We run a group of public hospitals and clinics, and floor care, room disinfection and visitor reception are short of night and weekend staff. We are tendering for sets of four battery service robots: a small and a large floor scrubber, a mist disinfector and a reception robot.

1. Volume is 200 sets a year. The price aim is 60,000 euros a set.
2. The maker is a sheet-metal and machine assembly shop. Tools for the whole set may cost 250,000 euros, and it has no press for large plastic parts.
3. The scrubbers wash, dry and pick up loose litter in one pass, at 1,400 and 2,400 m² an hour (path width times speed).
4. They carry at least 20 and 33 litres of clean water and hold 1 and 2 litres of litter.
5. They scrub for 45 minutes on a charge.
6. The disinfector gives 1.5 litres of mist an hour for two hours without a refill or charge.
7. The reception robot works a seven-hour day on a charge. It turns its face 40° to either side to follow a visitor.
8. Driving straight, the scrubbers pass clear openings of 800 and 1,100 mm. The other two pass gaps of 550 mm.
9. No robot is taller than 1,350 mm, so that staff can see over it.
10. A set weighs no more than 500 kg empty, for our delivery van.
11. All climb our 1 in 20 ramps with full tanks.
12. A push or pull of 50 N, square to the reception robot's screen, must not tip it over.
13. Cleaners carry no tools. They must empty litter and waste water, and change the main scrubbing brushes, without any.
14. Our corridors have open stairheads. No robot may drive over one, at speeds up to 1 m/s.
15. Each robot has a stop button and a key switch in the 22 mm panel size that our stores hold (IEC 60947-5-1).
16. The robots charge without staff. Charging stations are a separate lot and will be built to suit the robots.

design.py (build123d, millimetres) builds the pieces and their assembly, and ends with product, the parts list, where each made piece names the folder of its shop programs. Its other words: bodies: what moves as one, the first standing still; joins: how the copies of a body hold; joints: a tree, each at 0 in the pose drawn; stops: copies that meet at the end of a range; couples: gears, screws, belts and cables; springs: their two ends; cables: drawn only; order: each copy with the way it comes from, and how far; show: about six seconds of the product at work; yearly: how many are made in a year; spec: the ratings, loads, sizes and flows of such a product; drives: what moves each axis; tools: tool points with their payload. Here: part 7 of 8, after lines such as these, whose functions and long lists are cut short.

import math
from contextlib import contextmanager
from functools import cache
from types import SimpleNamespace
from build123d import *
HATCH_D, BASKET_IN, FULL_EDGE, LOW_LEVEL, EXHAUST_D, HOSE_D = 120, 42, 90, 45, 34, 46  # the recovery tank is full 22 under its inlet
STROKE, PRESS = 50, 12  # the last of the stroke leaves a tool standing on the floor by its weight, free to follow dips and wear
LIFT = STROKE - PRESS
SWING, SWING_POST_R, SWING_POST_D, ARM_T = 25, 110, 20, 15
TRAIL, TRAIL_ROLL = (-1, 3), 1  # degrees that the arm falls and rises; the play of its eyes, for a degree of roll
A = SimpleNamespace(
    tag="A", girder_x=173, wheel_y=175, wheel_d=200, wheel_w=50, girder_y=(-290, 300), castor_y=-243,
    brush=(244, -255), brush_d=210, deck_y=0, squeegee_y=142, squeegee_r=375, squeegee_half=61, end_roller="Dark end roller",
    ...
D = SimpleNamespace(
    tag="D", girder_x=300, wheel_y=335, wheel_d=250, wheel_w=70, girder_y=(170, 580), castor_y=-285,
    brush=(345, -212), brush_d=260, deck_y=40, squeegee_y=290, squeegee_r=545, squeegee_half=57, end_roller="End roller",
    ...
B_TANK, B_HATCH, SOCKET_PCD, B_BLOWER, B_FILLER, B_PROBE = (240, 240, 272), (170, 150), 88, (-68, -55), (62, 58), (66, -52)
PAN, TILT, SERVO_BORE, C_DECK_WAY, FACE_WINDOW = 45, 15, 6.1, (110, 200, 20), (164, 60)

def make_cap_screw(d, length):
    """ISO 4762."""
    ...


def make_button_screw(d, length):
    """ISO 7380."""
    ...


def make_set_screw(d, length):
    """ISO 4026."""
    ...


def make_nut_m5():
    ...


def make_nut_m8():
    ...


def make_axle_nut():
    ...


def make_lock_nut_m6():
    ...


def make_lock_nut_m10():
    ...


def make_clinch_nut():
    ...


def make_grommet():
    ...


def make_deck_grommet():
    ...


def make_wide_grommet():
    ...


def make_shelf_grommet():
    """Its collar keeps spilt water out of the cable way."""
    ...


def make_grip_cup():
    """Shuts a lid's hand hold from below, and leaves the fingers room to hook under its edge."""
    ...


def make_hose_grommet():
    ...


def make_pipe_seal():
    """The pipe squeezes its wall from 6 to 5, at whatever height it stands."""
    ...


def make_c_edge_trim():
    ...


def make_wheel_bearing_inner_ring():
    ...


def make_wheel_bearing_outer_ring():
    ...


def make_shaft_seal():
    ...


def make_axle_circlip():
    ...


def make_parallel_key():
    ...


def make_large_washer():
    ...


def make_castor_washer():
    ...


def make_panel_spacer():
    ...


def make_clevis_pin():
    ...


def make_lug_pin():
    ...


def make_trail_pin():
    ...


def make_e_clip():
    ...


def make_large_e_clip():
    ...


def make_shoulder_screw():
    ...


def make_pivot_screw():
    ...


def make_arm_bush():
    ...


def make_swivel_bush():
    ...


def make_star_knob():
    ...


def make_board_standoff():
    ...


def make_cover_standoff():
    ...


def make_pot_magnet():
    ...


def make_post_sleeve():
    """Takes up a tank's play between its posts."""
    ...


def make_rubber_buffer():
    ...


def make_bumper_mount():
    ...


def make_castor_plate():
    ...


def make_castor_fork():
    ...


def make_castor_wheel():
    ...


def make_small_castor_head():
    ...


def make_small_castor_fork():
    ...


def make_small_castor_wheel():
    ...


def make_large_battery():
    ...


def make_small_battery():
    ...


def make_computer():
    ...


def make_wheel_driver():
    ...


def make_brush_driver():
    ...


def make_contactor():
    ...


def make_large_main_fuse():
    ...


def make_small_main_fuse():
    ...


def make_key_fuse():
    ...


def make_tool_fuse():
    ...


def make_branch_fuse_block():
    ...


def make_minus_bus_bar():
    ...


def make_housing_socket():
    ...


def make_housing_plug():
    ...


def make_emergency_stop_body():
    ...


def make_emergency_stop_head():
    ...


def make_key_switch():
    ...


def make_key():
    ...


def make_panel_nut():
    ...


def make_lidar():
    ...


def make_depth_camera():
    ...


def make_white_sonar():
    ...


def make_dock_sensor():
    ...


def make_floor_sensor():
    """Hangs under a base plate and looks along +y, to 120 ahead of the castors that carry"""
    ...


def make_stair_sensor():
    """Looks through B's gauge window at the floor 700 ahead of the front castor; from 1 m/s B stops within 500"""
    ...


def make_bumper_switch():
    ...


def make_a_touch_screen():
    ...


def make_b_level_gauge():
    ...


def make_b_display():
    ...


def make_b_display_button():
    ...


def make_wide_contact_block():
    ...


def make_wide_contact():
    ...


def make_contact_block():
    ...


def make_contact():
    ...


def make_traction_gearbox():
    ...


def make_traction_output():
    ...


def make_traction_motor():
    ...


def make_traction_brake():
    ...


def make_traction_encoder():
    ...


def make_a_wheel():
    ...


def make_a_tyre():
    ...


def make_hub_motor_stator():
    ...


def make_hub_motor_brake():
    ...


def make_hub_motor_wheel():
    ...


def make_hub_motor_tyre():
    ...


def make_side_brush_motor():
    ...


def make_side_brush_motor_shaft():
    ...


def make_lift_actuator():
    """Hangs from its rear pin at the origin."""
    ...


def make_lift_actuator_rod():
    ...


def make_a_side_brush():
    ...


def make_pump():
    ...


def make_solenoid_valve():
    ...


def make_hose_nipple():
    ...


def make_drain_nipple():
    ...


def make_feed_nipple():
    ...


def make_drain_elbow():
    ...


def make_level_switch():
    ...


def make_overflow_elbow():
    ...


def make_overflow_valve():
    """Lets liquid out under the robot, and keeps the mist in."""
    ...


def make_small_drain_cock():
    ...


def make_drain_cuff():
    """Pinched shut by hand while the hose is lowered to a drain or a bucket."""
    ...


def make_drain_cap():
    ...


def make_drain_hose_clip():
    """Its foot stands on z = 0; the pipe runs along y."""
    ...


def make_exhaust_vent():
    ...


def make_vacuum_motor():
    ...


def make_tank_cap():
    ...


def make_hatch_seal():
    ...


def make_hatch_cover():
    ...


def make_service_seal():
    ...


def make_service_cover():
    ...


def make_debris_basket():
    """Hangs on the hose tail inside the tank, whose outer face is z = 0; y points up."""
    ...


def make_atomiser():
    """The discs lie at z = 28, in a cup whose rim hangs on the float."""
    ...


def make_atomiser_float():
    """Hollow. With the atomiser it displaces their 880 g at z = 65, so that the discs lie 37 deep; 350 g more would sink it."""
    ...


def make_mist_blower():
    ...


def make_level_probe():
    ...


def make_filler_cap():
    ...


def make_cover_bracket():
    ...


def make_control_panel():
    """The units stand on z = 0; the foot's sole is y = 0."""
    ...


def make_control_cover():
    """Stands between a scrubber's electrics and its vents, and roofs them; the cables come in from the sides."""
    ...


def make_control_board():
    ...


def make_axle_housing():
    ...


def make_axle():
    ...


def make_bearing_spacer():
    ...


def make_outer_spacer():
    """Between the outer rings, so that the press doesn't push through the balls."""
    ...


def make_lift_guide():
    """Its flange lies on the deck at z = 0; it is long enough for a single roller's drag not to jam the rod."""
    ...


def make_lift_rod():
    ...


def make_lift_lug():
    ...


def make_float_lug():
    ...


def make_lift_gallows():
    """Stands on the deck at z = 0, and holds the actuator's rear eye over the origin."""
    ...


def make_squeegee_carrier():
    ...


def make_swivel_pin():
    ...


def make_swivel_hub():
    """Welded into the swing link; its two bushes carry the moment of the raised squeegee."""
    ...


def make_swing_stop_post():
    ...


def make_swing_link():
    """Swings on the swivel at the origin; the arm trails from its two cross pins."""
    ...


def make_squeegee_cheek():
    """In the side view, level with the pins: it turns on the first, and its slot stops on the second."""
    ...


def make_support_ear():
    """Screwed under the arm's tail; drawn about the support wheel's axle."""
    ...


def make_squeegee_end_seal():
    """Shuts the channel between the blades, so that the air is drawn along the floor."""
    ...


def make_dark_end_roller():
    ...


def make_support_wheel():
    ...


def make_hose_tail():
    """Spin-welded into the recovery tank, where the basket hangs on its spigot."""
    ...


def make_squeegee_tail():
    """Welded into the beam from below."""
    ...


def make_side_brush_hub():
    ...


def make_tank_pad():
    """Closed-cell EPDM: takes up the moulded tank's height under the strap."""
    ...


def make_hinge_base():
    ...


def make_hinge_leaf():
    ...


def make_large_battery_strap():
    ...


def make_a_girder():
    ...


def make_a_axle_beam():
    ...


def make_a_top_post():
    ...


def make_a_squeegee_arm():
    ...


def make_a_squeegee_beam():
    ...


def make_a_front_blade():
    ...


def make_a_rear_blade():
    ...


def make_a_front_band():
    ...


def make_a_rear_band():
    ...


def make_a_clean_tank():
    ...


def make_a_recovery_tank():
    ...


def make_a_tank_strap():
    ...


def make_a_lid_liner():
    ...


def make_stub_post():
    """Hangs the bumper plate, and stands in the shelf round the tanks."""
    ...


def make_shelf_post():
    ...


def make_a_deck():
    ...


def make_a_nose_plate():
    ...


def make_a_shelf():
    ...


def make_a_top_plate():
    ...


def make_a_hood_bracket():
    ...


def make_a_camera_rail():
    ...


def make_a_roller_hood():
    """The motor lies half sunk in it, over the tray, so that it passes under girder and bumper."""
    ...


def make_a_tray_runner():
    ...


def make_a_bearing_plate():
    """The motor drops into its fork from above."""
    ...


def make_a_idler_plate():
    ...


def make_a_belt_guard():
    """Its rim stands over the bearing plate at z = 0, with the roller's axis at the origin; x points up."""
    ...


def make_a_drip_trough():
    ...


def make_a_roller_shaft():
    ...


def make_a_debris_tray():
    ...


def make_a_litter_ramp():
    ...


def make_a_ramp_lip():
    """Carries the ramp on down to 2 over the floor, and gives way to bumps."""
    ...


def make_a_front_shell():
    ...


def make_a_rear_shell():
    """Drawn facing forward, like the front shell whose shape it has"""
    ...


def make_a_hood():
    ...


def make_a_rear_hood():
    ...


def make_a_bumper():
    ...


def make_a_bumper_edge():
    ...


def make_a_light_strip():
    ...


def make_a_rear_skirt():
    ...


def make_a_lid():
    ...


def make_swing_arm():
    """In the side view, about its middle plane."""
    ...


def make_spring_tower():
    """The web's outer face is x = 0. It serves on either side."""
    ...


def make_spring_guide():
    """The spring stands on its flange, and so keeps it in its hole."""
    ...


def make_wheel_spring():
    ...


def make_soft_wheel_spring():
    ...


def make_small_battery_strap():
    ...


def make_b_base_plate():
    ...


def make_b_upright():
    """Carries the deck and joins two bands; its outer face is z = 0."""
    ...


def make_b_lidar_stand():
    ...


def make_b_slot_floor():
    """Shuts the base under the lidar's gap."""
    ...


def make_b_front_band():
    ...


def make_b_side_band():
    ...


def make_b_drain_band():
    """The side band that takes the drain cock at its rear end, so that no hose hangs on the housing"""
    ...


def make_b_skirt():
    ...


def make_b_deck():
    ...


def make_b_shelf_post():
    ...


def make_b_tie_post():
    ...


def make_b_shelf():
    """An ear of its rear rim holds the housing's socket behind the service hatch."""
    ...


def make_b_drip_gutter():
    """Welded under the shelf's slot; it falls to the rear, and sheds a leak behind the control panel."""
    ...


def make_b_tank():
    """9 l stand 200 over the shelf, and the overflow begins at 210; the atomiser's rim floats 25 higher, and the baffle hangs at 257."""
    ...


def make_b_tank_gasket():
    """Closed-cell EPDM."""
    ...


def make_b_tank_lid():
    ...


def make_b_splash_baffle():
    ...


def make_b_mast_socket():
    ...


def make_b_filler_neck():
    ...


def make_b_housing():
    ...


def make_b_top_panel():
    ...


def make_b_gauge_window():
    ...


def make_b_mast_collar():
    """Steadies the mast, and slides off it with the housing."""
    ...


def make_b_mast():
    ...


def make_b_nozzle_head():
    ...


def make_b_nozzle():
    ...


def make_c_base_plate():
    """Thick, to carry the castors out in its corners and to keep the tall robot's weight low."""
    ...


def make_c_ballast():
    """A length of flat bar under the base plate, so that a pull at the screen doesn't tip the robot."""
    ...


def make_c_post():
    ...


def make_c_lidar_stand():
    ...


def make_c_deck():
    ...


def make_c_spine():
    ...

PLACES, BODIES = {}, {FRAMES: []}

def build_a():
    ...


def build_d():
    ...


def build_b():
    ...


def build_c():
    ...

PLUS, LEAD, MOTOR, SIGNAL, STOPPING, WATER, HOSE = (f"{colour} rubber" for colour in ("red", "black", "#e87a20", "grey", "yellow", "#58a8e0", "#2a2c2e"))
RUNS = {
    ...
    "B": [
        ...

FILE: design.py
        (4, LEAD, [(46, 70, 193), (46, 70, 215), (70, 70, 215), (70, 140, 215), (35, 140, 215), (35, 140, 295), (-98, 140, 295), (-98, -29, 295), (-98, -29, 283)]),  # battery minus to board
        (4, PLUS, [(115, 26, 288), (115, 26, 310), (145, 26, 310), (145, 68, 310), (120, 68, 310), (120, 68, 288)]),  # main fuse to tool fuse
        (4, PLUS, [(120, 84, 288), (120, 84, 300), (120, 120, 300), (120, 120, 324), (120, 92, 324), (96, 92, 324), (96, 92, 312)]),  # tool fuse to contactor's second pole
        (5, PLUS, [(84, 94, 312), (84, 94, 335), (50, 94, 335), (50, 10, 335), (50, 10, 305), (-60, 10, 305), (-60, -44, 305), (-98, -44, 305), (-98, -44, 283)]),  # contactor's second pole to board
        (4, LEAD, [(84, 62, 312), (84, 62, 324), (84, -40, 324), (-27, -40, 324), (-27, -78, 324), (-27, -78, 283)]),  # contactor coil
        (4, SIGNAL, [(96, -44, 308), (96, -44, 320), (70, -44, 320), (70, -5, 320), (25, -5, 320), (25, -33, 320), (25, -33, 283)]),  # CAN and safe torque off
        (4, LEAD, [(-80, 102, 292), (-80, 114, 292), (-55, 114, 292), (-55, 114, 320), (-92, 114, 320), (-92, -5, 320), (-92, -5, 283)]),  # computer supply and CAN
        (5, STOPPING, [(0, 138, 472), (0, 138, 530), (-32, 138, 560), (-32, 138, 629), (-32, 107, 629), (0, 107, 629), (0, 123, 629)]),  # housing plug to stop button, both channels
        (5, STOPPING, [(0, 138, 426), (0, 138, 393), (-51, 138, 393), (-51, 138, 330), (-51, -78, 330), (-51, -78, 283)]),  # housing socket to board, stop
        (4, LEAD, [(-10, -130, 213), (-10, 150, 213), (-40, 150, 213), (-40, 150, 330), (-40, -5, 330), (-40, -5, 300), (-69, -5, 300), (-69, -5, 283)]),  # lidar supply
        (4, SIGNAL, [(10, -130, 213), (10, 155, 213), (-20, 155, 213), (-20, 155, 278), (-80, 155, 278), (-80, 102, 278)]),  # lidar Ethernet
        (4, SIGNAL, [(0, -214, 189), (0, -190, 189), (85, -190, 189), (85, 155, 189), (50, 155, 189), (50, 155, 305), (50, -5, 305), (12, -5, 305), (12, -5, 283)]),  # dock sensor
        (3, SIGNAL, [(-158, -100, 58), (-196, -100, 58), (-196, -66, 58), (-196, -66, 105), (-175, -66, 105), (-175, -66, 195), (-45, -66, 195), (-45, 145, 195), (-45, 145, 320), (-45, 120, 320), (-27, 120, 320), (-27, -5, 320), (-27, -5, 283)]),  # floor sensor
        (3, SIGNAL, [(158, -100, 58), (196, -100, 58), (196, -66, 58), (196, -66, 105), (196, -15, 105), (196, -15, 205), (-32, -15, 205), (-32, 145, 205), (-32, 145, 325), (-32, -5, 325), (-32, -5, 283)]),  # floor sensor
        (3, SIGNAL, [(-200, -102, 38), (-180, -104, 38), (-180, -104, 56), (-158, -104, 56)]),  # safety edge, to spare cores of the floor sensor's lead
        (5, LEAD, [(-37, 45, 439), (-37, 45, 470), (-62, 66, 560), (-62, 66, 643), (-120, 66, 643), (-120, 115, 643), (-120, 115, 355), (-120, 25, 355), (-155, 25, 355), (-155, 25, 315), (-13, 25, 315), (-13, -78, 315), (-13, -78, 283)]),  # atomiser
        (4, LEAD, [(-68, -67, 638), (-68, -85, 638), (-125, -85, 638), (-125, -85, 355), (-125, -50, 355), (-155, -50, 355), (-155, -50, 300), (1, -50, 300), (1, -78, 300), (1, -78, 283)]),  # blower
        (4, SIGNAL, [(66, -44, 634), (66, -44, 646), (66, -85, 646), (125, -85, 646), (125, -85, 355), (125, -50, 355), (155, -50, 355), (155, -50, 330), (-3, -50, 330), (-3, -5, 330), (-3, -5, 283)]),  # level switches
        (3, SIGNAL, [(12, 138, 472), (12, 138, 491), (120, 138, 491), (147, 115, 491), (147, -100, 491), (120, -125, 491), (78, -125, 491), (78, -117, 564), (0, -117, 564), (0, -127, 564)]),  # housing plug to level gauge, two cores
        (3, SIGNAL, [(12, 138, 426), (12, 138, 407), (55, 138, 407), (55, 138, 335), (55, 120, 335), (110, 120, 335), (110, 145, 335), (110, 145, 385), (110, 125, 385), (110, 125, 650), (110, -44, 650), (72, -44, 650), (72, -44, 634)]),  # housing socket to level sender, two cores
        (4, SIGNAL, [(18, 138, 472), (18, 138, 485), (120, 138, 485), (147, 115, 485), (147, -100, 485), (120, -125, 485), (70, -125, 485), (70, -131, 435), (52, -131, 435)]),  # housing plug to status panel
        (4, SIGNAL, [(18, 138, 426), (18, 138, 413), (60, 138, 413), (60, 138, 330), (25, 138, 330), (25, -50, 330), (25, -50, 283)]),  # housing socket to board, status panel
        (3, LEAD, [(0, -128, 534), (0, -115, 534), (0, -115, 510), (0, -134, 510), (0, -134, 467)]),  # level gauge supply
        (3, SIGNAL, [(6, 138, 472), (6, 138, 497), (120, 138, 497), (147, 115, 497), (147, -100, 497), (120, -125, 497), (86, -125, 497), (86, -116, 606), (0, -116, 606), (0, -126, 606)]),  # housing plug to stair sensor
        (3, SIGNAL, [(6, 138, 426), (6, 138, 401), (44, 138, 401), (44, 138, 335), (44, -5, 335), (-22, -5, 335), (-22, -5, 283)]),  # housing socket to board, stair sensor
    ],
    "C": [
        (7, PLUS, [(43, 61, 193), (43, 61, 395), (-120, 61, 395), (-120, 110, 395), (-120, 110, 500), (-120, 43, 500)]),  # battery plus to main fuse
        (5, LEAD, [(40, 70, 193), (40, 70, 220), (-96, 70, 220), (-96, 100, 220), (-96, 100, 426), (-96, 63, 426)]),  # battery minus and CAN to wheel driver
        (4.5, PLUS, [(-120, 43, 540), (-120, 65, 540), (-150, 65, 540), (-150, 94, 540), (-150, 94, 586), (-94, 94, 586), (-94, 80, 586)]),  # main fuse to contactor
        (4.5, PLUS, [(-74, 80, 586), (-74, 94, 586), (-45, 94, 586), (-45, 94, 496), (-96, 94, 496), (-96, 63, 496)]),  # contactor to wheel driver
        (5, LEAD, [(0, 181, 110), (0, 135, 110), (0, 135, 200), (0, 79, 200), (0, 79, 240), (40, 79, 240), (40, 79, 193)]),  # docking contact to the BMS, minus
        (5, PLUS, [(0, 181, 158), (0, 135, 158), (-40, 135, 158), (-40, 135, 200), (-40, 79, 200), (-40, 79, 250), (46, 79, 250), (46, 79, 193)]),  # docking contact to the BMS, plus
        (6, MOTOR, [(-93, 0, 83), (-74, 0, 83), (-74, 0, 200), (-15, 0, 200), (-15, 90, 200), (-15, 90, 431), (-56, 90, 431), (-56, 63, 431)], "right swing arm", 1),  # hub motor: phases, encoder and brake
        (6, MOTOR, [(93, 0, 83), (74, 0, 83), (74, 0, 200), (10, 0, 200), (10, 90, 200), (10, 90, 491), (-56, 90, 491), (-56, 63, 491)], "left swing arm", 1),  # hub motor: phases, encoder and brake
        (4, PLUS, [(-120, 43, 461), (-120, 55, 461), (-145, 55, 461), (-145, 55, 530), (-120, 55, 530), (-120, 43, 530)]),  # main fuse to key fuse
        (4, PLUS, [(4, 117, 696), (4, 70, 696), (4, 70, 447), (-120, 70, 447), (-120, 43, 447)]),  # key fuse to key switch
        (4, PLUS, [(-4, 117, 696), (-4, 75, 696), (-4, 75, 476), (98, 75, 476), (98, 38, 476)]),  # key switch to board
        (4, PLUS, [(0, 116, 702), (0, 80, 702), (0, 80, 456), (-96, 80, 456), (-96, 63, 456)]),  # key switch to brake release
        (4, LEAD, [(46, 70, 193), (46, 70, 481), (98, 70, 481), (98, 38, 481)]),  # battery minus to board
        (4, PLUS, [(-115, 43, 536), (-115, 55, 536), (-115, 55, 578), (-145, 55, 578), (-145, 80, 578), (-120, 80, 578), (-120, 43, 578)]),  # main fuse to tool fuse
        (4, PLUS, [(-120, 43, 594), (-120, 80, 594), (-120, 80, 625), (-96, 80, 625), (-96, 80, 602), (-96, 67, 602)]),  # tool fuse to contactor's second pole
        (5, PLUS, [(-84, 67, 604), (-84, 90, 604), (98, 90, 604), (98, 90, 466), (98, 38, 466)]),  # contactor's second pole to board
        (4, LEAD, [(-84, 67, 572), (-84, 85, 572), (27, 85, 572), (27, 85, 432), (27, 38, 432)]),  # contactor coil
        (4, SIGNAL, [(-96, 63, 466), (-96, 95, 466), (-96, 95, 435), (-25, 95, 435), (-25, 95, 477), (-25, 38, 477)]),  # CAN and safe torque off
        (4, LEAD, [(80, 47, 612), (80, 47, 624), (120, 47, 624), (120, 75, 624), (92, 75, 624), (92, 75, 505), (92, 38, 505)]),  # computer supply and CAN
        (5, STOPPING, [(0, 103, 796), (0, 80, 796), (51, 80, 796), (51, 80, 432), (51, 38, 432)]),  # stop button, both channels
        (4, LEAD, [(-10, -130, 168), (-10, -110, 168), (-10, -110, 195), (-10, 55, 195), (-10, 55, 380), (69, 55, 380), (69, 55, 505), (69, 38, 505)]),  # lidar supply
        (4, SIGNAL, [(10, -130, 168), (10, -110, 168), (10, -110, 205), (10, 5, 205), (45, 5, 205), (45, 5, 635), (80, 5, 635), (80, 33, 635), (80, 33, 612)]),  # lidar Ethernet
        (4, SIGNAL, [(-45, -176, 289), (-57, -176, 289), (-57, 10, 289), (59, 10, 289), (59, 10, 640), (59, 47, 640), (59, 47, 612)]),  # depth camera USB
        (4, SIGNAL, [(-45, -164, 521), (-60, -164, 521), (-60, -164, 640), (-60, 33, 640), (59, 33, 640), (59, 33, 612)]),  # depth camera USB
        (4, SIGNAL, [(-135, -175, 237), (-135, -150, 237), (-135, -150, 265), (-135, -182, 265), (-12, -182, 265), (-12, -182, 246)]),  # sonar to sonar
        (4, SIGNAL, [(12, -182, 246), (12, -182, 265), (135, -182, 265), (135, -150, 265), (135, -150, 237), (135, -175, 237)]),  # sonar to sonar
        (4, SIGNAL, [(-157, -164, 237), (-157, 55, 237), (-157, 55, 385), (22, 55, 385), (22, 55, 505), (22, 38, 505)]),  # sonars
        (4, SIGNAL, [(0, 196, 288), (0, 160, 288), (25, 160, 288), (25, 160, 505), (-12, 160, 505), (-12, 38, 505)]),  # dock sensor
        (4, SIGNAL, [(-80, -146, 754), (-80, 47, 754), (38, 47, 755), (38, 47, 612)]),  # screen
        (4, LEAD, [(80, -146, 754), (80, 80, 754), (80, 80, 505), (51, 80, 505), (51, 38, 505)]),  # screen supply
        (4, LEAD, [(-150, -20, 722), (-150, -20, 700), (38, -20, 700), (38, -20, 635), (38, 33, 635), (38, 33, 612)]),  # speaker
        (4, SIGNAL, [(-144, -177, 159), (-144, -165, 159), (-90, -165, 159), (-90, -115, 159), (5, -115, 159), (5, -115, 195), (5, 85, 195), (5, 85, 410), (5, 60, 410), (5, 60, 505), (5, 38, 505)]),  # drop sensor
        (4, LEAD, [(150, 20, 722), (150, 20, 655), (17, 20, 655), (17, 47, 655), (17, 47, 612)]),  # speaker
        (4, SIGNAL, [(144, -177, 159), (144, -155, 159), (50, -155, 159), (50, -110, 159), (50, -110, 205), (50, 65, 205), (50, 65, 400), (0, 65, 400), (0, 65, 505), (0, 38, 505)]),  # drop sensor
        (4, MOTOR, [(0, -10, 804), (0, -10, 650), (0, 70, 650), (0, 70, 490), (-55, 70, 490), (-55, 70, 462), (-25, 70, 462), (-25, 38, 462)]),  # pan servo
        (3.5, MOTOR, [(2, 0, 1017), (2, 0, 868), (2, 85, 868), (40, 85, 868), (40, 85, 430), (-25, 85, 430), (-25, 55, 430), (-25, 55, 458), (-25, 38, 458)], "head pan", 1),  # tilt servo, through the neck
        (3.5, SIGNAL, [(-2, -70, 1075), (-2, -45, 1075), (-2, -45, 1003), (-2, 0, 1003), (-2, 0, 868), (-2, 39, 868), (-55, 39, 868), (-55, 39, 632), (17, 33, 632), (17, 33, 612)], "head tilt", 2),  # face display, through the neck
    ],
    "D": [
        (HOSE_D, HOSE, [(0, 835, 95), (0, 835, 210), (100, 900, 440), (100, 820, 699), (100, 309, 699)], "squeegee float", 2),  # suction hose
        (HOSE_D, HOSE, [(160, 172, 472), (160, 172, 320), (192, 790, 320), (194, 790, 520), (194, 686, 615), (193, 672, 674)]),  # drain hose: unclipped and lowered, it reaches a bucket or a floor drain
        (38, HOSE, [(-92, 212, 788), (-92, 290, 788), (-87, 504, 698), (-91, 602, 721)]),  # exhaust duct
        (4, LEAD, [(-218, -100, 895), (-218, -100, 772), (-20, -100, 772), (-20, 0, 772)], "lid", 1),  # lid's check cord, knotted at both ends
        (4, LEAD, [(218, -100, 895), (218, -100, 772), (20, -100, 772), (20, 0, 772)], "lid", 1),  # lid's check cord, knotted at both ends
        (10, WATER, [(100, -142, 472), (100, -142, 415), (40, -142, 415), (40, -142, 320), (-346, -142, 320), (-346, -58, 320), (-346, -58, 281)]),  # clean tank to pump
        (10, WATER, [(-324, -58, 281), (-324, -58, 319), (335, -58, 319), (335, 51, 319), (335, 51, 289)]),  # pump to valve
        (10, WATER, [(120, -86, 142), (120, -86, 380), (342, -86, 380), (342, 69, 380), (342, 69, 289)], "deck float", 1),  # valve to brushes
        (10, WATER, [(-120, -86, 142), (-120, -86, 380), (-120, 69, 380), (328, 69, 380), (328, 69, 289)], "deck float", 1),  # valve to brushes
        (10, PLUS, [(-23, -290, 415), (-23, -290, 445), (-23, 235, 445), (-23, 235, 333), (-159, 235, 333), (-159, 532, 333), (-129, 532, 333)]),  # battery plus to main fuse
        (10, LEAD, [(-23, -320, 415), (-23, -320, 475), (40, -320, 475), (40, -10, 475), (-62, -10, 475), (-62, 445, 475), (-62, 445, 335), (-62, 488, 335)]),  # battery minus to bus bar
        (10, PLUS, [(299, -290, 415), (299, -290, 445), (299, -165, 445), (299, -165, 344), (-159, -165, 344), (-159, 532, 344), (-129, 532, 344)]),  # battery plus to main fuse
        (10, LEAD, [(299, -320, 415), (299, -320, 475), (299, 445, 475), (-46, 445, 475), (-46, 445, 335), (-46, 488, 335)]),  # battery minus to bus bar
        (10, PLUS, [(-129, 532, 373), (-159, 532, 373), (-159, 635, 373), (-159, 635, 310), (-159, 572, 310), (-159, 572, 419), (-104, 572, 419)]),  # main fuse to contactor
        (10, PLUS, [(-74, 572, 428), (-74, 572, 460), (-140, 572, 460), (-140, 458, 460), (-140, 458, 365), (-39, 458, 365), (-39, 458, 428), (-39, 488, 428)]),  # contactor to branch fuse block
        (7, PLUS, [(-81, 488, 428), (-81, 467, 428), (-140, 467, 428), (-140, 535, 428), (-140, 535, 385), (-96, 535, 385), (-96, 583, 385), (-96, 583, 324), (-96, 562, 324)]),  # 60 A branch to wheel driver
        (7, LEAD, [(-103, 557, 264), (-140, 557, 264), (-140, 467, 264), (-95, 467, 264), (-95, 467, 335), (-95, 488, 335)]),  # wheel driver's return to bus bar
        (5, LEAD, [(-3, -463, 232), (-3, -435, 232), (-60, -435, 232), (-60, -435, 425), (-60, -198, 425), (-26, -198, 425), (-26, -198, 407)]),  # docking contact to the BMS, minus
        (5, PLUS, [(-3, -463, 266), (-3, -435, 266), (-3, -435, 425), (30, -435, 425), (30, -198, 425), (-20, -198, 425), (-20, -198, 407)]),  # docking contact to the BMS, plus
        (5, LEAD, [(3, -463, 232), (3, -435, 232), (35, -435, 232), (35, -435, 425), (35, -198, 425), (296, -198, 425), (296, -198, 407)]),  # docking contact to the second pack's BMS, minus
        (5, PLUS, [(3, -463, 266), (3, -448, 266), (3, -448, 435), (3, -270, 435), (302, -270, 435), (302, -198, 435), (302, -198, 407)]),  # docking contact to the second pack's BMS, plus
        (8, PLUS, [(-60, 488, 428), (-60, 460, 428), (93, 460, 428), (93, 410, 428), (93, 410, 371), (93, 474, 371)]),  # 80 A branch to brush driver
        (8, LEAD, [(83, 474, 371), (83, 450, 371), (83, 450, 420), (-29, 450, 420), (-29, 450, 335), (-29, 488, 335)]),  # brush driver's return to bus bar
        (4, SIGNAL, [(-23, -215, 407), (-23, -215, 430), (296, -215, 430), (296, -215, 407)]),  # CAN, pack to pack
        (4, SIGNAL, [(302, -215, 407), (302, -215, 430), (335, -215, 430), (335, -215, 485), (335, -15, 485), (63, -15, 485), (63, 425, 485), (63, 425, 375), (63, 474, 375)]),  # CAN, pack to brush driver
        (4, SIGNAL, [(53, 474, 375), (53, 462, 375), (53, 462, 400), (53, 505, 400), (-135, 505, 400), (-135, 505, 301), (-135, 557, 301), (-103, 557, 301)]),  # CAN and safe torque off, brush driver to wheel driver
        (8, MOTOR, [(-254, 371, 265), (-254, 420, 265), (-254, 420, 315), (-254, 525, 315), (-130, 525, 315), (-130, 585, 315), (-130, 585, 264), (-56, 585, 264), (-56, 561, 264)]),  # wheel motor phases
        (5, SIGNAL, [(-254, 335, 337), (-254, 335, 352), (-254, 545, 352), (-115, 545, 352), (-115, 580, 352), (-115, 580, 289), (-56, 580, 289), (-56, 562, 289)]),  # wheel brake and encoder
        (8, MOTOR, [(254, 371, 265), (254, 420, 265), (254, 420, 375), (254, 535, 375), (105, 535, 375), (105, 585, 375), (-56, 585, 375), (-56, 585, 324), (-56, 561, 324)]),  # wheel motor phases
        (5, SIGNAL, [(254, 335, 337), (254, 335, 352), (140, 335, 352), (140, 525, 352), (90, 525, 352), (90, 577, 352), (90, 577, 299), (-56, 577, 299), (-56, 562, 299)]),  # wheel brake and encoder
        (7, MOTOR, [(-225, 102, 207), (-225, 102, 351), (-225, 375, 351), (-225, 375, 285), (88, 375, 285), (88, 375, 331), (88, 474, 331)], "deck float", 1),  # roller motor
        (7, MOTOR, [(225, -22, 207), (225, -22, 351), (225, 270, 351), (225, 270, 285), (28, 270, 285), (28, 270, 331), (28, 474, 331)], "deck float", 1),  # roller motor
        (5, MOTOR, [(-345, -212, 281), (-345, -212, 331), (-345, 225, 331), (63, 225, 331), (63, 474, 331)]),  # side brush motor
        (5, MOTOR, [(345, -212, 281), (345, -212, 296), (345, 60, 296), (72, 60, 296), (72, 270, 296), (72, 270, 331), (72, 320, 331), (53, 350, 331), (53, 474, 331)]),  # side brush motor
        (7, MOTOR, [(-92, 174, 845), (-92, 215, 845), (-50, 215, 845), (-50, 290, 845), (-50, 290, 675), (85, 290, 675), (85, 420, 675), (85, 420, 371), (28, 420, 371), (28, 474, 371)]),  # vacuum motor
        (4, MOTOR, [(0, 2, 333), (0, 2, 350), (135, 2, 350), (135, 2, 265), (135, 550, 265), (85, 550, 265), (85, 537, 265)]),  # lift actuator
        (4, MOTOR, [(0, 252, 333), (0, 252, 345), (135, 252, 345), (135, 555, 345), (135, 555, 265), (65, 555, 265), (65, 537, 265)]),  # lift actuator
        (4, LEAD, [(-335, 35, 245), (-335, 60, 245), (-335, 60, 270), (-335, 140, 270), (-335, 140, 235), (-335, 555, 235), (13, 555, 235), (13, 555, 265), (13, 537, 265)]),  # pump
        (4, LEAD, [(322, 60, 263), (310, 60, 263), (310, 60, 235), (135, 60, 235), (135, 549, 235), (-1, 549, 235), (-1, 549, 265), (-1, 537, 265)]),  # valve
        (4, SIGNAL, [(304, 172, 664), (316, 172, 664), (316, 430, 664), (85, 430, 664), (85, 430, 367), (53, 430, 367), (53, 474, 367)]),  # recovery tank's level switch
        (4, SIGNAL, [(304, -142, 539), (320, -142, 539), (320, 435, 539), (100, 435, 539), (100, 435, 340), (63, 435, 340), (63, 435, 367), (63, 474, 367)]),  # clean tank's level switch
        (4, PLUS, [(-120, 542, 294), (-120, 570, 294), (-120, 570, 363), (-120, 542, 363)]),  # main fuse to key fuse
        (4, PLUS, [(-164, 622, 420), (-164, 610, 420), (-164, 610, 395), (-164, 640, 395), (-164, 640, 280), (-164, 575, 280), (-120, 575, 280), (-120, 542, 280)]),  # key fuse to key switch
        (4, PLUS, [(-172, 621, 420), (-172, 609, 420), (-172, 609, 345), (-172, 555, 345), (98, 555, 345), (98, 555, 309), (98, 537, 309)]),  # key switch to board
        (4, PLUS, [(-168, 621, 425), (-168, 575, 425), (-168, 575, 289), (-96, 575, 289), (-96, 562, 289)]),  # key switch to brake release
        (4, LEAD, [(-78, 488, 335), (-78, 476, 335), (-78, 476, 360), (135, 476, 360), (135, 549, 360), (98, 549, 360), (98, 549, 314), (98, 537, 314)]),  # bus bar to board
        (4, PLUS, [(-115, 542, 369), (-115, 555, 369), (-145, 555, 369), (-145, 555, 411), (-120, 555, 411), (-120, 542, 411)]),  # main fuse to tool fuse
        (4, PLUS, [(-120, 542, 427), (-120, 555, 427), (-120, 555, 400), (-120, 580, 400), (-120, 580, 435), (-96, 580, 435), (-96, 566, 435)]),  # tool fuse to contactor's second pole
        (5, PLUS, [(-84, 566, 437), (-84, 585, 437), (130, 585, 437), (130, 585, 299), (98, 585, 299), (98, 537, 299)]),  # contactor's second pole to board
        (4, LEAD, [(-84, 566, 405), (-84, 580, 405), (-84, 580, 295), (27, 580, 295), (27, 580, 265), (27, 537, 265)]),  # contactor coil
        (4, SIGNAL, [(-96, 562, 299), (-96, 585, 299), (-96, 585, 275), (-25, 585, 275), (-25, 585, 310), (-25, 537, 310)]),  # CAN and safe torque off
        (4, LEAD, [(80, 546, 445), (80, 546, 457), (125, 546, 457), (125, 570, 457), (125, 570, 338), (92, 570, 338), (92, 537, 338)]),  # computer supply and CAN
        (5, STOPPING, [(218, 310, 862), (218, 310, 845), (218, 490, 845), (218, 490, 815), (165, 490, 815), (165, 490, 470), (165, 570, 470), (51, 570, 470), (51, 570, 265), (51, 537, 265)]),  # stop button, both channels
        (4, LEAD, [(-6, -410, 111), (-6, -388, 111), (-6, -388, 210), (-6, -415, 210), (45, -415, 210), (45, -390, 210), (45, -390, 485), (45, 560, 485), (140, 560, 485), (140, 560, 310), (69, 560, 310), (69, 560, 338), (69, 537, 338)]),  # lidar supply
        (4, SIGNAL, [(6, -410, 111), (6, -388, 111), (6, -388, 185), (6, -420, 185), (40, -420, 185), (40, -395, 185), (40, -395, 460), (135, -395, 460), (135, 532, 460), (80, 532, 460), (80, 532, 445)]),  # lidar Ethernet
        (4, SIGNAL, [(-45, -471, 521), (-57, -471, 521), (-57, -385, 521), (-57, -385, 465), (135, -385, 465), (135, 546, 465), (59, 546, 465), (59, 546, 445)]),  # depth camera USB
        (4, SIGNAL, [(-45, -440, 729), (-57, -440, 729), (-57, -380, 729), (-57, -380, 445), (-15, -380, 445), (-15, 505, 445), (59, 505, 445), (59, 505, 470), (59, 532, 470), (59, 532, 445)]),  # depth camera USB
        (4, SIGNAL, [(-45, -430, 784), (-57, -430, 784), (-57, -375, 784), (-57, -375, 440), (-15, -375, 440), (-15, 505, 440), (65, 505, 440), (65, 505, 470), (65, 546, 470), (38, 546, 470), (38, 546, 445)]),  # depth camera USB
        (4, SIGNAL, [(-364, -287, 433), (-153, -287, 433), (-153, -287, 465), (-153, -435, 465), (-153, -435, 421), (-153, -455, 421)]),  # sonar to sonar
        (4, SIGNAL, [(-130, -458, 421), (-130, -440, 421), (130, -440, 421), (130, -458, 421)]),  # sonar to sonar
        (4, SIGNAL, [(153, -455, 421), (153, -385, 421), (153, -385, 380), (315, -385, 380), (315, -385, 409), (315, -287, 409), (364, -287, 409)]),  # sonar to sonar
        (4, SIGNAL, [(-364, -287, 409), (-340, -287, 409), (-340, -170, 409), (-340, -170, 230), (-135, -170, 230), (-135, 555, 230), (22, 555, 230), (22, 555, 338), (22, 537, 338)]),  # sonars
        (4, SIGNAL, [(0, -476, 316), (0, -455, 316), (0, -455, 485), (0, 560, 485), (-145, 560, 485), (-145, 560, 338), (-12, 560, 338), (-12, 537, 338)]),  # dock sensor
        (4, SIGNAL, [(38, -484, 104), (38, -378, 104), (0, -378, 104), (0, -378, 190), (0, -405, 190), (50, -405, 190), (50, -405, 230), (50, -380, 230), (325, -380, 230), (325, -320, 230), (370, -320, 230), (370, -170, 230), (135, -170, 230), (135, 560, 230), (3, 560, 230), (3, 560, 338), (3, 537, 338)]),  # safety edge
        (3, SIGNAL, [(368, -288, 340), (350, -288, 340), (350, -288, 295), (350, 560, 295), (8, 560, 295), (8, 560, 338), (8, 537, 338)]),  # drop sensor
        (3, SIGNAL, [(-368, -288, 340), (-350, -288, 340), (-350, -145, 340), (-350, -145, 240), (-135, -145, 240), (-135, 555, 240), (-2, 555, 240), (-2, 555, 338), (-2, 537, 338)]),  # drop sensor
        (4, LEAD, [(0, -490, 478), (0, -465, 478), (-135, -465, 478), (-135, -155, 478), (-135, -155, 235), (-135, 549, 235), (-13, 549, 235), (-13, 549, 265), (-13, 537, 265)]),  # light strip
        (4, LEAD, [(226, 425, 876), (226, 425, 855), (226, 480, 855), (150, 480, 855), (150, 480, 305), (150, 549, 305), (-17, 549, 305), (-17, 549, 265), (-17, 537, 265)]),  # beacon
        (6, SIGNAL, [(-2, 365, 1036), (-2, 365, 840), (160, 365, 840), (160, 495, 840), (160, 495, 470), (38, 495, 470), (38, 532, 470), (38, 532, 445)]),  # top lidar Ethernet
        (4, LEAD, [(4, 365, 1036), (4, 365, 866), (4, 490, 866), (4, 490, 815), (160, 490, 815), (160, 490, 465), (160, 575, 465), (64, 575, 465), (64, 575, 338), (64, 537, 338)]),  # top lidar's 12 V
        (4, SIGNAL, [(0, 555, 830), (0, 555, 815), (-170, 555, 815), (-170, 555, 470), (-130, 555, 470), (-130, 580, 470), (17, 580, 470), (17, 546, 470), (17, 546, 445)]),  # touch screen
        (4, LEAD, [(20, 555, 830), (20, 555, 805), (-165, 555, 805), (-165, 530, 805), (-165, 530, 338), (-165, 565, 338), (51, 565, 338), (51, 537, 338)]),  # touch screen's 12 V
        (4, SIGNAL, [(-384, 470, 762), (-372, 470, 762), (-372, 530, 762), (-170, 530, 762), (-170, 530, 470), (-170, 505, 470), (-145, 505, 470), (-145, 532, 470), (17, 532, 470), (17, 532, 445)]),  # side camera USB
        (4, LEAD, [(322, 450, 856), (310, 450, 856), (310, 485, 856), (155, 485, 856), (155, 485, 470), (30, 485, 470), (30, 546, 470), (-4, 546, 470), (-4, 546, 445)]),  # aerial
        (4, SIGNAL, [(384, 470, 762), (372, 470, 762), (372, 470, 515), (155, 470, 515), (155, 470, 470), (-4, 470, 470), (-4, 532, 470), (-4, 532, 445)]),  # side camera USB
        (4, LEAD, [(-115, 400, 946), (-115, 400, 934), (-90, 400, 934), (-90, 400, 850), (-90, 546, 850), (-170, 546, 850), (-170, 546, 470), (-25, 546, 470), (-25, 546, 445)]),  # aerial
    ],
}


def build_fleet():
    robots = {"A": build_a(), "B": build_b(), "C": build_c(), "D": build_d()}
    for tag, robot in robots.items():
        for run in RUNS[tag]:
            robot.cable(*run)
    return robots


# ================================================================ the fleet at work
def pose(tags, **joints):
    return {f"{tag} {name.replace('_', ' ')}": value for tag in tags for name, value in joints.items()}


def working(turns):
    wheel, sweep, scrub = 360 * turns, 480 * turns, 720 * turns
    brushes = pose("AD", left_side_brush=sweep, right_side_brush=sweep) | pose("A", roller=scrub) | pose("D", front_roller=scrub, rear_roller=scrub)
    return pose("ABCD", left_wheel=wheel, right_wheel=wheel) | brushes


SHOW = [
    {"move": pose("AD", lid=70, deck_lift=LIFT, squeegee_lift=LIFT, squeegee_float=TRAIL[0]) | pose("C", head_pan=-PAN), "seconds": 1.5},
    {"move": pose("AD", lid=0, deck_lift=-PRESS, deck_float=PRESS, squeegee_lift=0, squeegee_float=0) | pose("C", head_pan=0, head_tilt=TILT), "seconds": 1.5},
    {"light": True, "seconds": 0.3},
    {"move": working(1.5) | pose("AD", squeegee_swing=SWING / 2) | pose("C", head_pan=PAN, head_tilt=-TILT), "seconds": 1.8, "steady": True},
    {"move": working(3) | pose("AD", squeegee_swing=0) | pose("C", head_pan=0, head_tilt=0), "seconds": 1.8, "steady": True},
]
PAYLOADS = {"A clean tank": (24, A.tank), "B tank": (12, B_TANK), "D clean tank": (38, D.tank)}  # kg of liquid that each frame is rated for; B is filled to 9, to leave room for the mist

if __name__ == "__main__":
    build_fleet()
    assembly = Compound(children=[
        *[place * make_a_deck() for place in PLACES["A deck"]],  # A deck
        *[place * make_a_girder() for place in PLACES["A girder"]],  # A girder
        *[place * make_a_axle_beam() for place in PLACES["A axle beam"]],  # A axle beam
        *[place * make_a_nose_plate() for place in PLACES["A nose plate"]],  # A nose plate
        *[place * make_nut_m8() for place in PLACES["Nut M8"]],  # Nut M8
        *[place * make_shelf_post() for place in PLACES["Shelf post"]],  # Shelf post
        *[place * make_cover_bracket() for place in PLACES["Cover bracket"]],  # Cover bracket
        *[place * make_deck_grommet() for place in PLACES["Deck grommet"]],  # Deck grommet
        *[place * make_traction_gearbox() for place in PLACES["Traction gearbox"]],  # Traction gearbox
        *[place * make_traction_output() for place in PLACES["Traction output"]],  # Traction output
        *[place * make_traction_motor() for place in PLACES["Traction motor"]],  # Traction motor
        *[place * make_traction_brake() for place in PLACES["Traction brake"]],  # Traction brake
        *[place * make_traction_encoder() for place in PLACES["Traction encoder"]],  # Traction encoder
        *[place * make_axle_housing() for place in PLACES["Axle housing"]],  # Axle housing
        *[place * make_shaft_seal() for place in PLACES["Shaft seal"]],  # Shaft seal
        *[place * make_axle() for place in PLACES["Axle"]],  # Axle
        *[place * make_wheel_bearing_inner_ring() for place in PLACES["Wheel bearing inner ring"]],  # Wheel bearing inner ring
        *[place * make_wheel_bearing_outer_ring() for place in PLACES["Wheel bearing outer ring"]],  # Wheel bearing outer ring
        *[place * make_bearing_spacer() for place in PLACES["Bearing spacer"]],  # Bearing spacer
        *[place * make_outer_spacer() for place in PLACES["Outer spacer"]],  # Outer spacer
        *[place * make_axle_circlip() for place in PLACES["Axle circlip"]],  # Axle circlip
        *[place * make_parallel_key() for place in PLACES["Parallel key"]],  # Parallel key
        *[place * make_cap_screw(6, 25) for place in PLACES["Cap screw M6x25"]],  # Cap screw M6x25
        *[place * make_a_wheel() for place in PLACES["A wheel"]],  # A wheel
        *[place * make_a_tyre() for place in PLACES["A tyre"]],  # A tyre
        *[place * make_large_washer() for place in PLACES["Large washer"]],  # Large washer
        *[place * make_button_screw(8, 16) for place in PLACES["Button screw M8x16"]],  # Button screw M8x16
        *[place * make_castor_plate() for place in PLACES["Castor plate"]],  # Castor plate
        *[place * make_castor_fork() for place in PLACES["Castor fork"]],  # Castor fork
        *[place * make_castor_wheel() for place in PLACES["Castor wheel"]],  # Castor wheel
        *[place * make_lidar() for place in PLACES["Lidar"]],  # Lidar
        *[place * make_cap_screw(3, 10) for place in PLACES["Cap screw M3x10"]],  # Cap screw M3x10
        *[place * make_bumper_switch() for place in PLACES["Bumper switch"]],  # Bumper switch
        *[place * make_cap_screw(3, 16) for place in PLACES["Cap screw M3x16"]],  # Cap screw M3x16
        *[place * make_bumper_mount() for place in PLACES["Bumper mount"]],  # Bumper mount
        *[place * make_lock_nut_m6() for place in PLACES["Lock nut M6"]],  # Lock nut M6
        *[place * make_a_bumper() for place in PLACES["A bumper"]],  # A bumper
        *[place * make_a_light_strip() for place in PLACES["A light strip"]],  # A light strip
        *[place * make_a_bumper_edge() for place in PLACES["A bumper edge"]],  # A bumper edge
        *[place * make_button_screw(6, 10) for place in PLACES["Button screw M6x10"]],  # Button screw M6x10
        *[place * make_side_brush_motor() for place in PLACES["Side brush motor"]],  # Side brush motor
        *[place * make_side_brush_motor_shaft() for place in PLACES["Side brush motor shaft"]],  # Side brush motor shaft
        *[place * make_cap_screw(4, 10) for place in PLACES["Cap screw M4x10"]],  # Cap screw M4x10
        *[place * make_side_brush_hub() for place in PLACES["Side brush hub"]],  # Side brush hub
        *[place * make_set_screw(4, 5) for place in PLACES["Set screw M4x5"]],  # Set screw M4x5
        *[place * make_a_side_brush() for place in PLACES["A side brush"]],  # A side brush
        *[place * make_cap_screw(6, 16) for place in PLACES["Cap screw M6x16"]],  # Cap screw M6x16
        *[place * make_a_rear_skirt() for place in PLACES["A rear skirt"]],  # A rear skirt
        *[place * make_button_screw(4, 8) for place in PLACES["Button screw M4x8"]],  # Button screw M4x8
        *[place * make_lift_guide() for place in PLACES["Lift guide"]],  # Lift guide
        *[place * make_cap_screw(4, 12) for place in PLACES["Cap screw M4x12"]],  # Cap screw M4x12
        *[place * make_squeegee_carrier() for place in PLACES["Squeegee carrier"]],  # Squeegee carrier
        *[place * make_swivel_pin() for place in PLACES["Swivel pin"]],  # Swivel pin
        *[place * make_lift_lug() for place in PLACES["Lift lug"]],  # Lift lug
        *[place * make_lift_actuator() for place in PLACES["Lift actuator"]],  # Lift actuator
        *[place * make_lift_actuator_rod() for place in PLACES["Lift actuator rod"]],  # Lift actuator rod
        *[place * make_lug_pin() for place in PLACES["Lug pin"]],  # Lug pin
        *[place * make_e_clip() for place in PLACES["E-clip"]],  # E-clip
        *[place * make_lift_rod() for place in PLACES["Lift rod"]],  # Lift rod
        *[place * make_button_screw(8, 20) for place in PLACES["Button screw M8x20"]],  # Button screw M8x20
        *[place * make_swing_link() for place in PLACES["Swing link"]],  # Swing link
        *[place * make_swivel_hub() for place in PLACES["Swivel hub"]],  # Swivel hub
        *[place * make_swing_stop_post() for place in PLACES["Swing stop post"]],  # Swing stop post
        *[place * make_swivel_bush() for place in PLACES["Swivel bush"]],  # Swivel bush
        *[place * make_a_squeegee_arm() for place in PLACES["A squeegee arm"]],  # A squeegee arm
        *[place * make_squeegee_cheek() for place in PLACES["Squeegee cheek"]],  # Squeegee cheek
        *[place * make_support_ear() for place in PLACES["Support ear"]],  # Support ear
        *[place * make_cap_screw(5, 25) for place in PLACES["Cap screw M5x25"]],  # Cap screw M5x25
        *[place * make_support_wheel() for place in PLACES["Support wheel"]],  # Support wheel
        *[place * make_shoulder_screw() for place in PLACES["Shoulder screw"]],  # Shoulder screw
        *[place * make_trail_pin() for place in PLACES["Trail pin"]],  # Trail pin
        *[place * make_large_e_clip() for place in PLACES["Large E-clip"]],  # Large E-clip
        *[place * make_lift_gallows() for place in PLACES["Lift gallows"]],  # Lift gallows
        *[place * make_cap_screw(6, 12) for place in PLACES["Cap screw M6x12"]],  # Cap screw M6x12
        *[place * make_clevis_pin() for place in PLACES["Clevis pin"]],  # Clevis pin
        *[place * make_a_squeegee_beam() for place in PLACES["A squeegee beam"]],  # A squeegee beam
        *[place * make_squeegee_tail() for place in PLACES["Squeegee tail"]],  # Squeegee tail
        *[place * make_a_front_blade() for place in PLACES["A front blade"]],  # A front blade
        *[place * make_a_rear_blade() for place in PLACES["A rear blade"]],  # A rear blade
        *[place * make_a_front_band() for place in PLACES["A front band"]],  # A front band
        *[place * make_a_rear_band() for place in PLACES["A rear band"]],  # A rear band
        *[place * make_button_screw(5, 55) for place in PLACES["Button screw M5x55"]],  # Button screw M5x55
        *[place * make_nut_m5() for place in PLACES["Nut M5"]],  # Nut M5
        *[place * make_squeegee_end_seal() for place in PLACES["Squeegee end seal"]],  # Squeegee end seal
        *[place * make_dark_end_roller() for place in PLACES["Dark end roller"]],  # Dark end roller
        *[place * make_star_knob() for place in PLACES["Star knob"]],  # Star knob

        *[place * make_a_roller_hood() for place in PLACES["A roller hood"]],  # A roller hood
        *[place * make_a_bearing_plate() for place in PLACES["A bearing plate"]],  # A bearing plate
        *[place * make_a_drip_trough() for place in PLACES["A drip trough"]],  # A drip trough
        *[place * make_a_tray_runner() for place in PLACES["A tray runner"]],  # A tray runner
        *[place * make_a_litter_ramp() for place in PLACES["A litter ramp"]],  # A litter ramp
        *[place * make_a_ramp_lip() for place in PLACES["A ramp lip"]],  # A ramp lip
        *[place * make_a_roller_shaft() for place in PLACES["A roller shaft"]],  # A roller shaft
        *[place * make_a_belt_guard() for place in PLACES["A belt guard"]],  # A belt guard
        *[place * make_a_idler_plate() for place in PLACES["A idler plate"]],  # A idler plate
        *[place * make_feed_nipple() for place in PLACES["Feed nipple"]],  # Feed nipple
        *[place * make_float_lug() for place in PLACES["Float lug"]],  # Float lug
        *[place * make_pot_magnet() for place in PLACES["Pot magnet"]],  # Pot magnet
        *[place * make_control_panel() for place in PLACES["Control panel"]],  # Control panel
        *[place * make_cover_standoff() for place in PLACES["Cover standoff"]],  # Cover standoff
        *[place * make_branch_fuse_block() for place in PLACES["Branch fuse block"]],  # Branch fuse block
        *[place * make_minus_bus_bar() for place in PLACES["Minus bus bar"]],  # Minus bus bar
        *[place * make_control_cover() for place in PLACES["Control cover"]],  # Control cover
        *[place * make_cap_screw(5, 10) for place in PLACES["Cap screw M5x10"]],  # Cap screw M5x10
        *[place * make_board_standoff() for place in PLACES["Board standoff"]],  # Board standoff
        *[place * make_control_board() for place in PLACES["Control board"]],  # Control board
        *[place * make_button_screw(3, 6) for place in PLACES["Button screw M3x6"]],  # Button screw M3x6
        *[place * make_computer() for place in PLACES["Computer"]],  # Computer
        *[place * make_wheel_driver() for place in PLACES["Wheel driver"]],  # Wheel driver
        *[place * make_contactor() for place in PLACES["Contactor"]],  # Contactor
        *[place * make_key_fuse() for place in PLACES["Key fuse"]],  # Key fuse
        *[place * make_tool_fuse() for place in PLACES["Tool fuse"]],  # Tool fuse
        *[place * make_large_main_fuse() for place in PLACES["Large main fuse"]],  # Large main fuse
        *[place * make_cap_screw(4, 8) for place in PLACES["Cap screw M4x8"]],  # Cap screw M4x8
        *[place * make_brush_driver() for place in PLACES["Brush driver"]],  # Brush driver
        *[place * make_pump() for place in PLACES["Pump"]],  # Pump
        *[place * make_solenoid_valve() for place in PLACES["Solenoid valve"]],  # Solenoid valve
        *[place * make_large_battery() for place in PLACES["Large battery"]],  # Large battery
        *[place * make_large_battery_strap() for place in PLACES["Large battery strap"]],  # Large battery strap
        *[place * make_cap_screw(4, 6) for place in PLACES["Cap screw M4x6"]],  # Cap screw M4x6
        *[place * make_a_shelf() for place in PLACES["A shelf"]],  # A shelf
        *[place * make_a_top_post() for place in PLACES["A top post"]],  # A top post
        *[place * make_stub_post() for place in PLACES["Stub post"]],  # Stub post
        *[place * make_wide_contact_block() for place in PLACES["Wide contact block"]],  # Wide contact block
        *[place * make_wide_contact() for place in PLACES["Wide contact"]],  # Wide contact
        *[place * make_shelf_grommet() for place in PLACES["Shelf grommet"]],  # Shelf grommet
        *[place * make_post_sleeve() for place in PLACES["Post sleeve"]],  # Post sleeve
        *[place * make_a_clean_tank() for place in PLACES["A clean tank"]],  # A clean tank
        *[place * make_hose_nipple() for place in PLACES["Hose nipple"]],  # Hose nipple
        *[place * make_level_switch() for place in PLACES["Level switch"]],  # Level switch
        *[place * make_tank_cap() for place in PLACES["Tank cap"]],  # Tank cap
        *[place * make_tank_pad() for place in PLACES["Tank pad"]],  # Tank pad
        *[place * make_a_recovery_tank() for place in PLACES["A recovery tank"]],  # A recovery tank
        *[place * make_hose_tail() for place in PLACES["Hose tail"]],  # Hose tail
        *[place * make_drain_nipple() for place in PLACES["Drain nipple"]],  # Drain nipple
        *[place * make_pipe_seal() for place in PLACES["Pipe seal"]],  # Pipe seal
        *[place * make_debris_basket() for place in PLACES["Debris basket"]],  # Debris basket
        *[place * make_hatch_seal() for place in PLACES["Hatch seal"]],  # Hatch seal
        *[place * make_hatch_cover() for place in PLACES["Hatch cover"]],  # Hatch cover
        *[place * make_a_tank_strap() for place in PLACES["A tank strap"]],  # A tank strap
        *[place * make_clinch_nut() for place in PLACES["Clinch nut"]],  # Clinch nut
        *[place * make_vacuum_motor() for place in PLACES["Vacuum motor"]],  # Vacuum motor
        *[place * make_a_top_plate() for place in PLACES["A top plate"]],  # A top plate
        *[place * make_a_hood_bracket() for place in PLACES["A hood bracket"]],  # A hood bracket
        *[place * make_a_camera_rail() for place in PLACES["A camera rail"]],  # A camera rail
        *[place * make_depth_camera() for place in PLACES["Depth camera"]],  # Depth camera
        *[place * make_emergency_stop_body() for place in PLACES["Emergency stop body"]],  # Emergency stop body
        *[place * make_emergency_stop_head() for place in PLACES["Emergency stop head"]],  # Emergency stop head
        *[place * make_panel_nut() for place in PLACES["Panel nut"]],  # Panel nut
        *[place * make_button_screw(6, 12) for place in PLACES["Button screw M6x12"]],  # Button screw M6x12
        *[place * make_a_front_shell() for place in PLACES["A front shell"]],  # A front shell
        *[place * make_white_sonar() for place in PLACES["White sonar"]],  # White sonar
        *[place * make_a_rear_shell() for place in PLACES["A rear shell"]],  # A rear shell
        *[place * make_dock_sensor() for place in PLACES["Dock sensor"]],  # Dock sensor
        *[place * make_key_switch() for place in PLACES["Key switch"]],  # Key switch
        *[place * make_hose_grommet() for place in PLACES["Hose grommet"]],  # Hose grommet
        *[place * make_drain_hose_clip() for place in PLACES["Drain hose clip"]],  # Drain hose clip
        *[place * make_button_screw(5, 16) for place in PLACES["Button screw M5x16"]],  # Button screw M5x16
        *[place * make_drain_cuff() for place in PLACES["Drain cuff"]],  # Drain cuff
        *[place * make_drain_cap() for place in PLACES["Drain cap"]],  # Drain cap
        *[place * make_a_hood() for place in PLACES["A hood"]],  # A hood
        *[place * make_a_rear_hood() for place in PLACES["A rear hood"]],  # A rear hood
        *[place * make_exhaust_vent() for place in PLACES["Exhaust vent"]],  # Exhaust vent
        *[place * make_a_lid_liner() for place in PLACES["A lid liner"]],  # A lid liner
        *[place * make_a_lid() for place in PLACES["A lid"]],  # A lid
        *[place * make_grip_cup() for place in PLACES["Grip cup"]],  # Grip cup
        *[place * make_hinge_base() for place in PLACES["Hinge base"]],  # Hinge base
        *[place * make_hinge_leaf() for place in PLACES["Hinge leaf"]],  # Hinge leaf
        *[place * make_a_touch_screen() for place in PLACES["A touch screen"]],  # A touch screen
        *[place * make_a_debris_tray() for place in PLACES["A debris tray"]],  # A debris tray
        *[place * make_b_base_plate() for place in PLACES["B base plate"]],  # B base plate
        *[place * make_b_upright() for place in PLACES["B upright"]],  # B upright
        *[place * make_rubber_buffer() for place in PLACES["Rubber buffer"]],  # Rubber buffer
        *[place * make_spring_tower() for place in PLACES["Spring tower"]],  # Spring tower
        *[place * make_spring_guide() for place in PLACES["Spring guide"]],  # Spring guide
        *[place * make_swing_arm() for place in PLACES["Swing arm"]],  # Swing arm
        *[place * make_arm_bush() for place in PLACES["Arm bush"]],  # Arm bush
        *[place * make_hub_motor_stator() for place in PLACES["Hub motor stator"]],  # Hub motor stator
        *[place * make_hub_motor_wheel() for place in PLACES["Hub motor wheel"]],  # Hub motor wheel
        *[place * make_hub_motor_tyre() for place in PLACES["Hub motor tyre"]],  # Hub motor tyre
        *[place * make_hub_motor_brake() for place in PLACES["Hub motor brake"]],  # Hub motor brake
        *[place * make_axle_nut() for place in PLACES["Axle nut"]],  # Axle nut
        *[place * make_set_screw(8, 20) for place in PLACES["Set screw M8x20"]],  # Set screw M8x20
        *[place * make_wheel_spring() for place in PLACES["Wheel spring"]],  # Wheel spring
        *[place * make_pivot_screw() for place in PLACES["Pivot screw"]],  # Pivot screw
        *[place * make_lock_nut_m10() for place in PLACES["Lock nut M10"]],  # Lock nut M10
        *[place * make_castor_washer() for place in PLACES["Castor washer"]],  # Castor washer
        *[place * make_small_castor_head() for place in PLACES["Small castor head"]],  # Small castor head
        *[place * make_small_castor_fork() for place in PLACES["Small castor fork"]],  # Small castor fork
        *[place * make_small_castor_wheel() for place in PLACES["Small castor wheel"]],  # Small castor wheel
        *[place * make_small_battery() for place in PLACES["Small battery"]],  # Small battery
        *[place * make_small_battery_strap() for place in PLACES["Small battery strap"]],  # Small battery strap
        *[place * make_overflow_valve() for place in PLACES["Overflow valve"]],  # Overflow valve
        *[place * make_grommet() for place in PLACES["Grommet"]],  # Grommet
        *[place * make_floor_sensor() for place in PLACES["Floor sensor"]],  # Floor sensor
        *[place * make_cap_screw(3, 8) for place in PLACES["Cap screw M3x8"]],  # Cap screw M3x8
        *[place * make_contact_block() for place in PLACES["Contact block"]],  # Contact block
        *[place * make_contact() for place in PLACES["Contact"]],  # Contact
        *[place * make_b_lidar_stand() for place in PLACES["B lidar stand"]],  # B lidar stand
        *[place * make_b_slot_floor() for place in PLACES["B slot floor"]],  # B slot floor
        *[place * make_b_front_band() for place in PLACES["B front band"]],  # B front band
        *[place * make_b_drain_band() for place in PLACES["B drain band"]],  # B drain band
        *[place * make_b_side_band() for place in PLACES["B side band"]],  # B side band
        *[place * make_button_screw(4, 6) for place in PLACES["Button screw M4x6"]],  # Button screw M4x6
        *[place * make_b_skirt() for place in PLACES["B skirt"]],  # B skirt
        *[place * make_b_deck() for place in PLACES["B deck"]],  # B deck
        *[place * make_b_shelf_post() for place in PLACES["B shelf post"]],  # B shelf post
        *[place * make_wide_grommet() for place in PLACES["Wide grommet"]],  # Wide grommet
        *[place * make_small_main_fuse() for place in PLACES["Small main fuse"]],  # Small main fuse
        *[place * make_b_shelf() for place in PLACES["B shelf"]],  # B shelf
        *[place * make_b_tie_post() for place in PLACES["B tie post"]],  # B tie post
        *[place * make_b_drip_gutter() for place in PLACES["B drip gutter"]],  # B drip gutter
        *[place * make_housing_socket() for place in PLACES["Housing socket"]],  # Housing socket
        *[place * make_housing_plug() for place in PLACES["Housing plug"]],  # Housing plug
        *[place * make_b_tank() for place in PLACES["B tank"]],  # B tank
        *[place * make_drain_elbow() for place in PLACES["Drain elbow"]],  # Drain elbow
        *[place * make_overflow_elbow() for place in PLACES["Overflow elbow"]],  # Overflow elbow
        *[place * make_atomiser() for place in PLACES["Atomiser"]],  # Atomiser
        *[place * make_atomiser_float() for place in PLACES["Atomiser float"]],  # Atomiser float
        *[place * make_b_tank_gasket() for place in PLACES["B tank gasket"]],  # B tank gasket
        *[place * make_b_tank_lid() for place in PLACES["B tank lid"]],  # B tank lid
        *[place * make_b_splash_baffle() for place in PLACES["B splash baffle"]],  # B splash baffle
        *[place * make_b_mast_socket() for place in PLACES["B mast socket"]],  # B mast socket
        *[place * make_button_screw(4, 10) for place in PLACES["Button screw M4x10"]],  # Button screw M4x10
        *[place * make_mist_blower() for place in PLACES["Mist blower"]],  # Mist blower
        *[place * make_level_probe() for place in PLACES["Level probe"]],  # Level probe
        *[place * make_b_filler_neck() for place in PLACES["B filler neck"]],  # B filler neck
        *[place * make_b_mast() for place in PLACES["B mast"]],  # B mast
        *[place * make_b_housing() for place in PLACES["B housing"]],  # B housing
        *[place * make_b_top_panel() for place in PLACES["B top panel"]],  # B top panel
        *[place * make_b_mast_collar() for place in PLACES["B mast collar"]],  # B mast collar
        *[place * make_b_gauge_window() for place in PLACES["B gauge window"]],  # B gauge window
        *[place * make_b_level_gauge() for place in PLACES["B level gauge"]],  # B level gauge
        *[place * make_stair_sensor() for place in PLACES["Stair sensor"]],  # Stair sensor
        *[place * make_service_seal() for place in PLACES["Service seal"]],  # Service seal
        *[place * make_service_cover() for place in PLACES["Service cover"]],  # Service cover
        *[place * make_b_display() for place in PLACES["B display"]],  # B display
        *[place * make_b_display_button() for place in PLACES["B display button"]],  # B display button
        *[place * make_key() for place in PLACES["Key"]],  # Key
        *[place * make_small_drain_cock() for place in PLACES["Small drain cock"]],  # Small drain cock
        *[place * make_filler_cap() for place in PLACES["Filler cap"]],  # Filler cap
        *[place * make_b_nozzle_head() for place in PLACES["B nozzle head"]],  # B nozzle head
        *[place * make_set_screw(4, 12) for place in PLACES["Set screw M4x12"]],  # Set screw M4x12
        *[place * make_b_nozzle() for place in PLACES["B nozzle"]],  # B nozzle
        *[place * make_c_base_plate() for place in PLACES["C base plate"]],  # C base plate
        *[place * make_c_post() for place in PLACES["C post"]],  # C post
        *[place * make_c_ballast() for place in PLACES["C ballast"]],  # C ballast
        *[place * make_soft_wheel_spring() for place in PLACES["Soft wheel spring"]],  # Soft wheel spring
        *[place * make_c_lidar_stand() for place in PLACES["C lidar stand"]],  # C lidar stand
        *[place * make_c_deck() for place in PLACES["C deck"]],  # C deck
        *[place * make_c_edge_trim() for place in PLACES["C edge trim"]],  # C edge trim
        *[place * make_c_spine() for place in PLACES["C spine"]],  # C spine
        *[place * make_panel_spacer() for place in PLACES["Panel spacer"]],  # Panel spacer
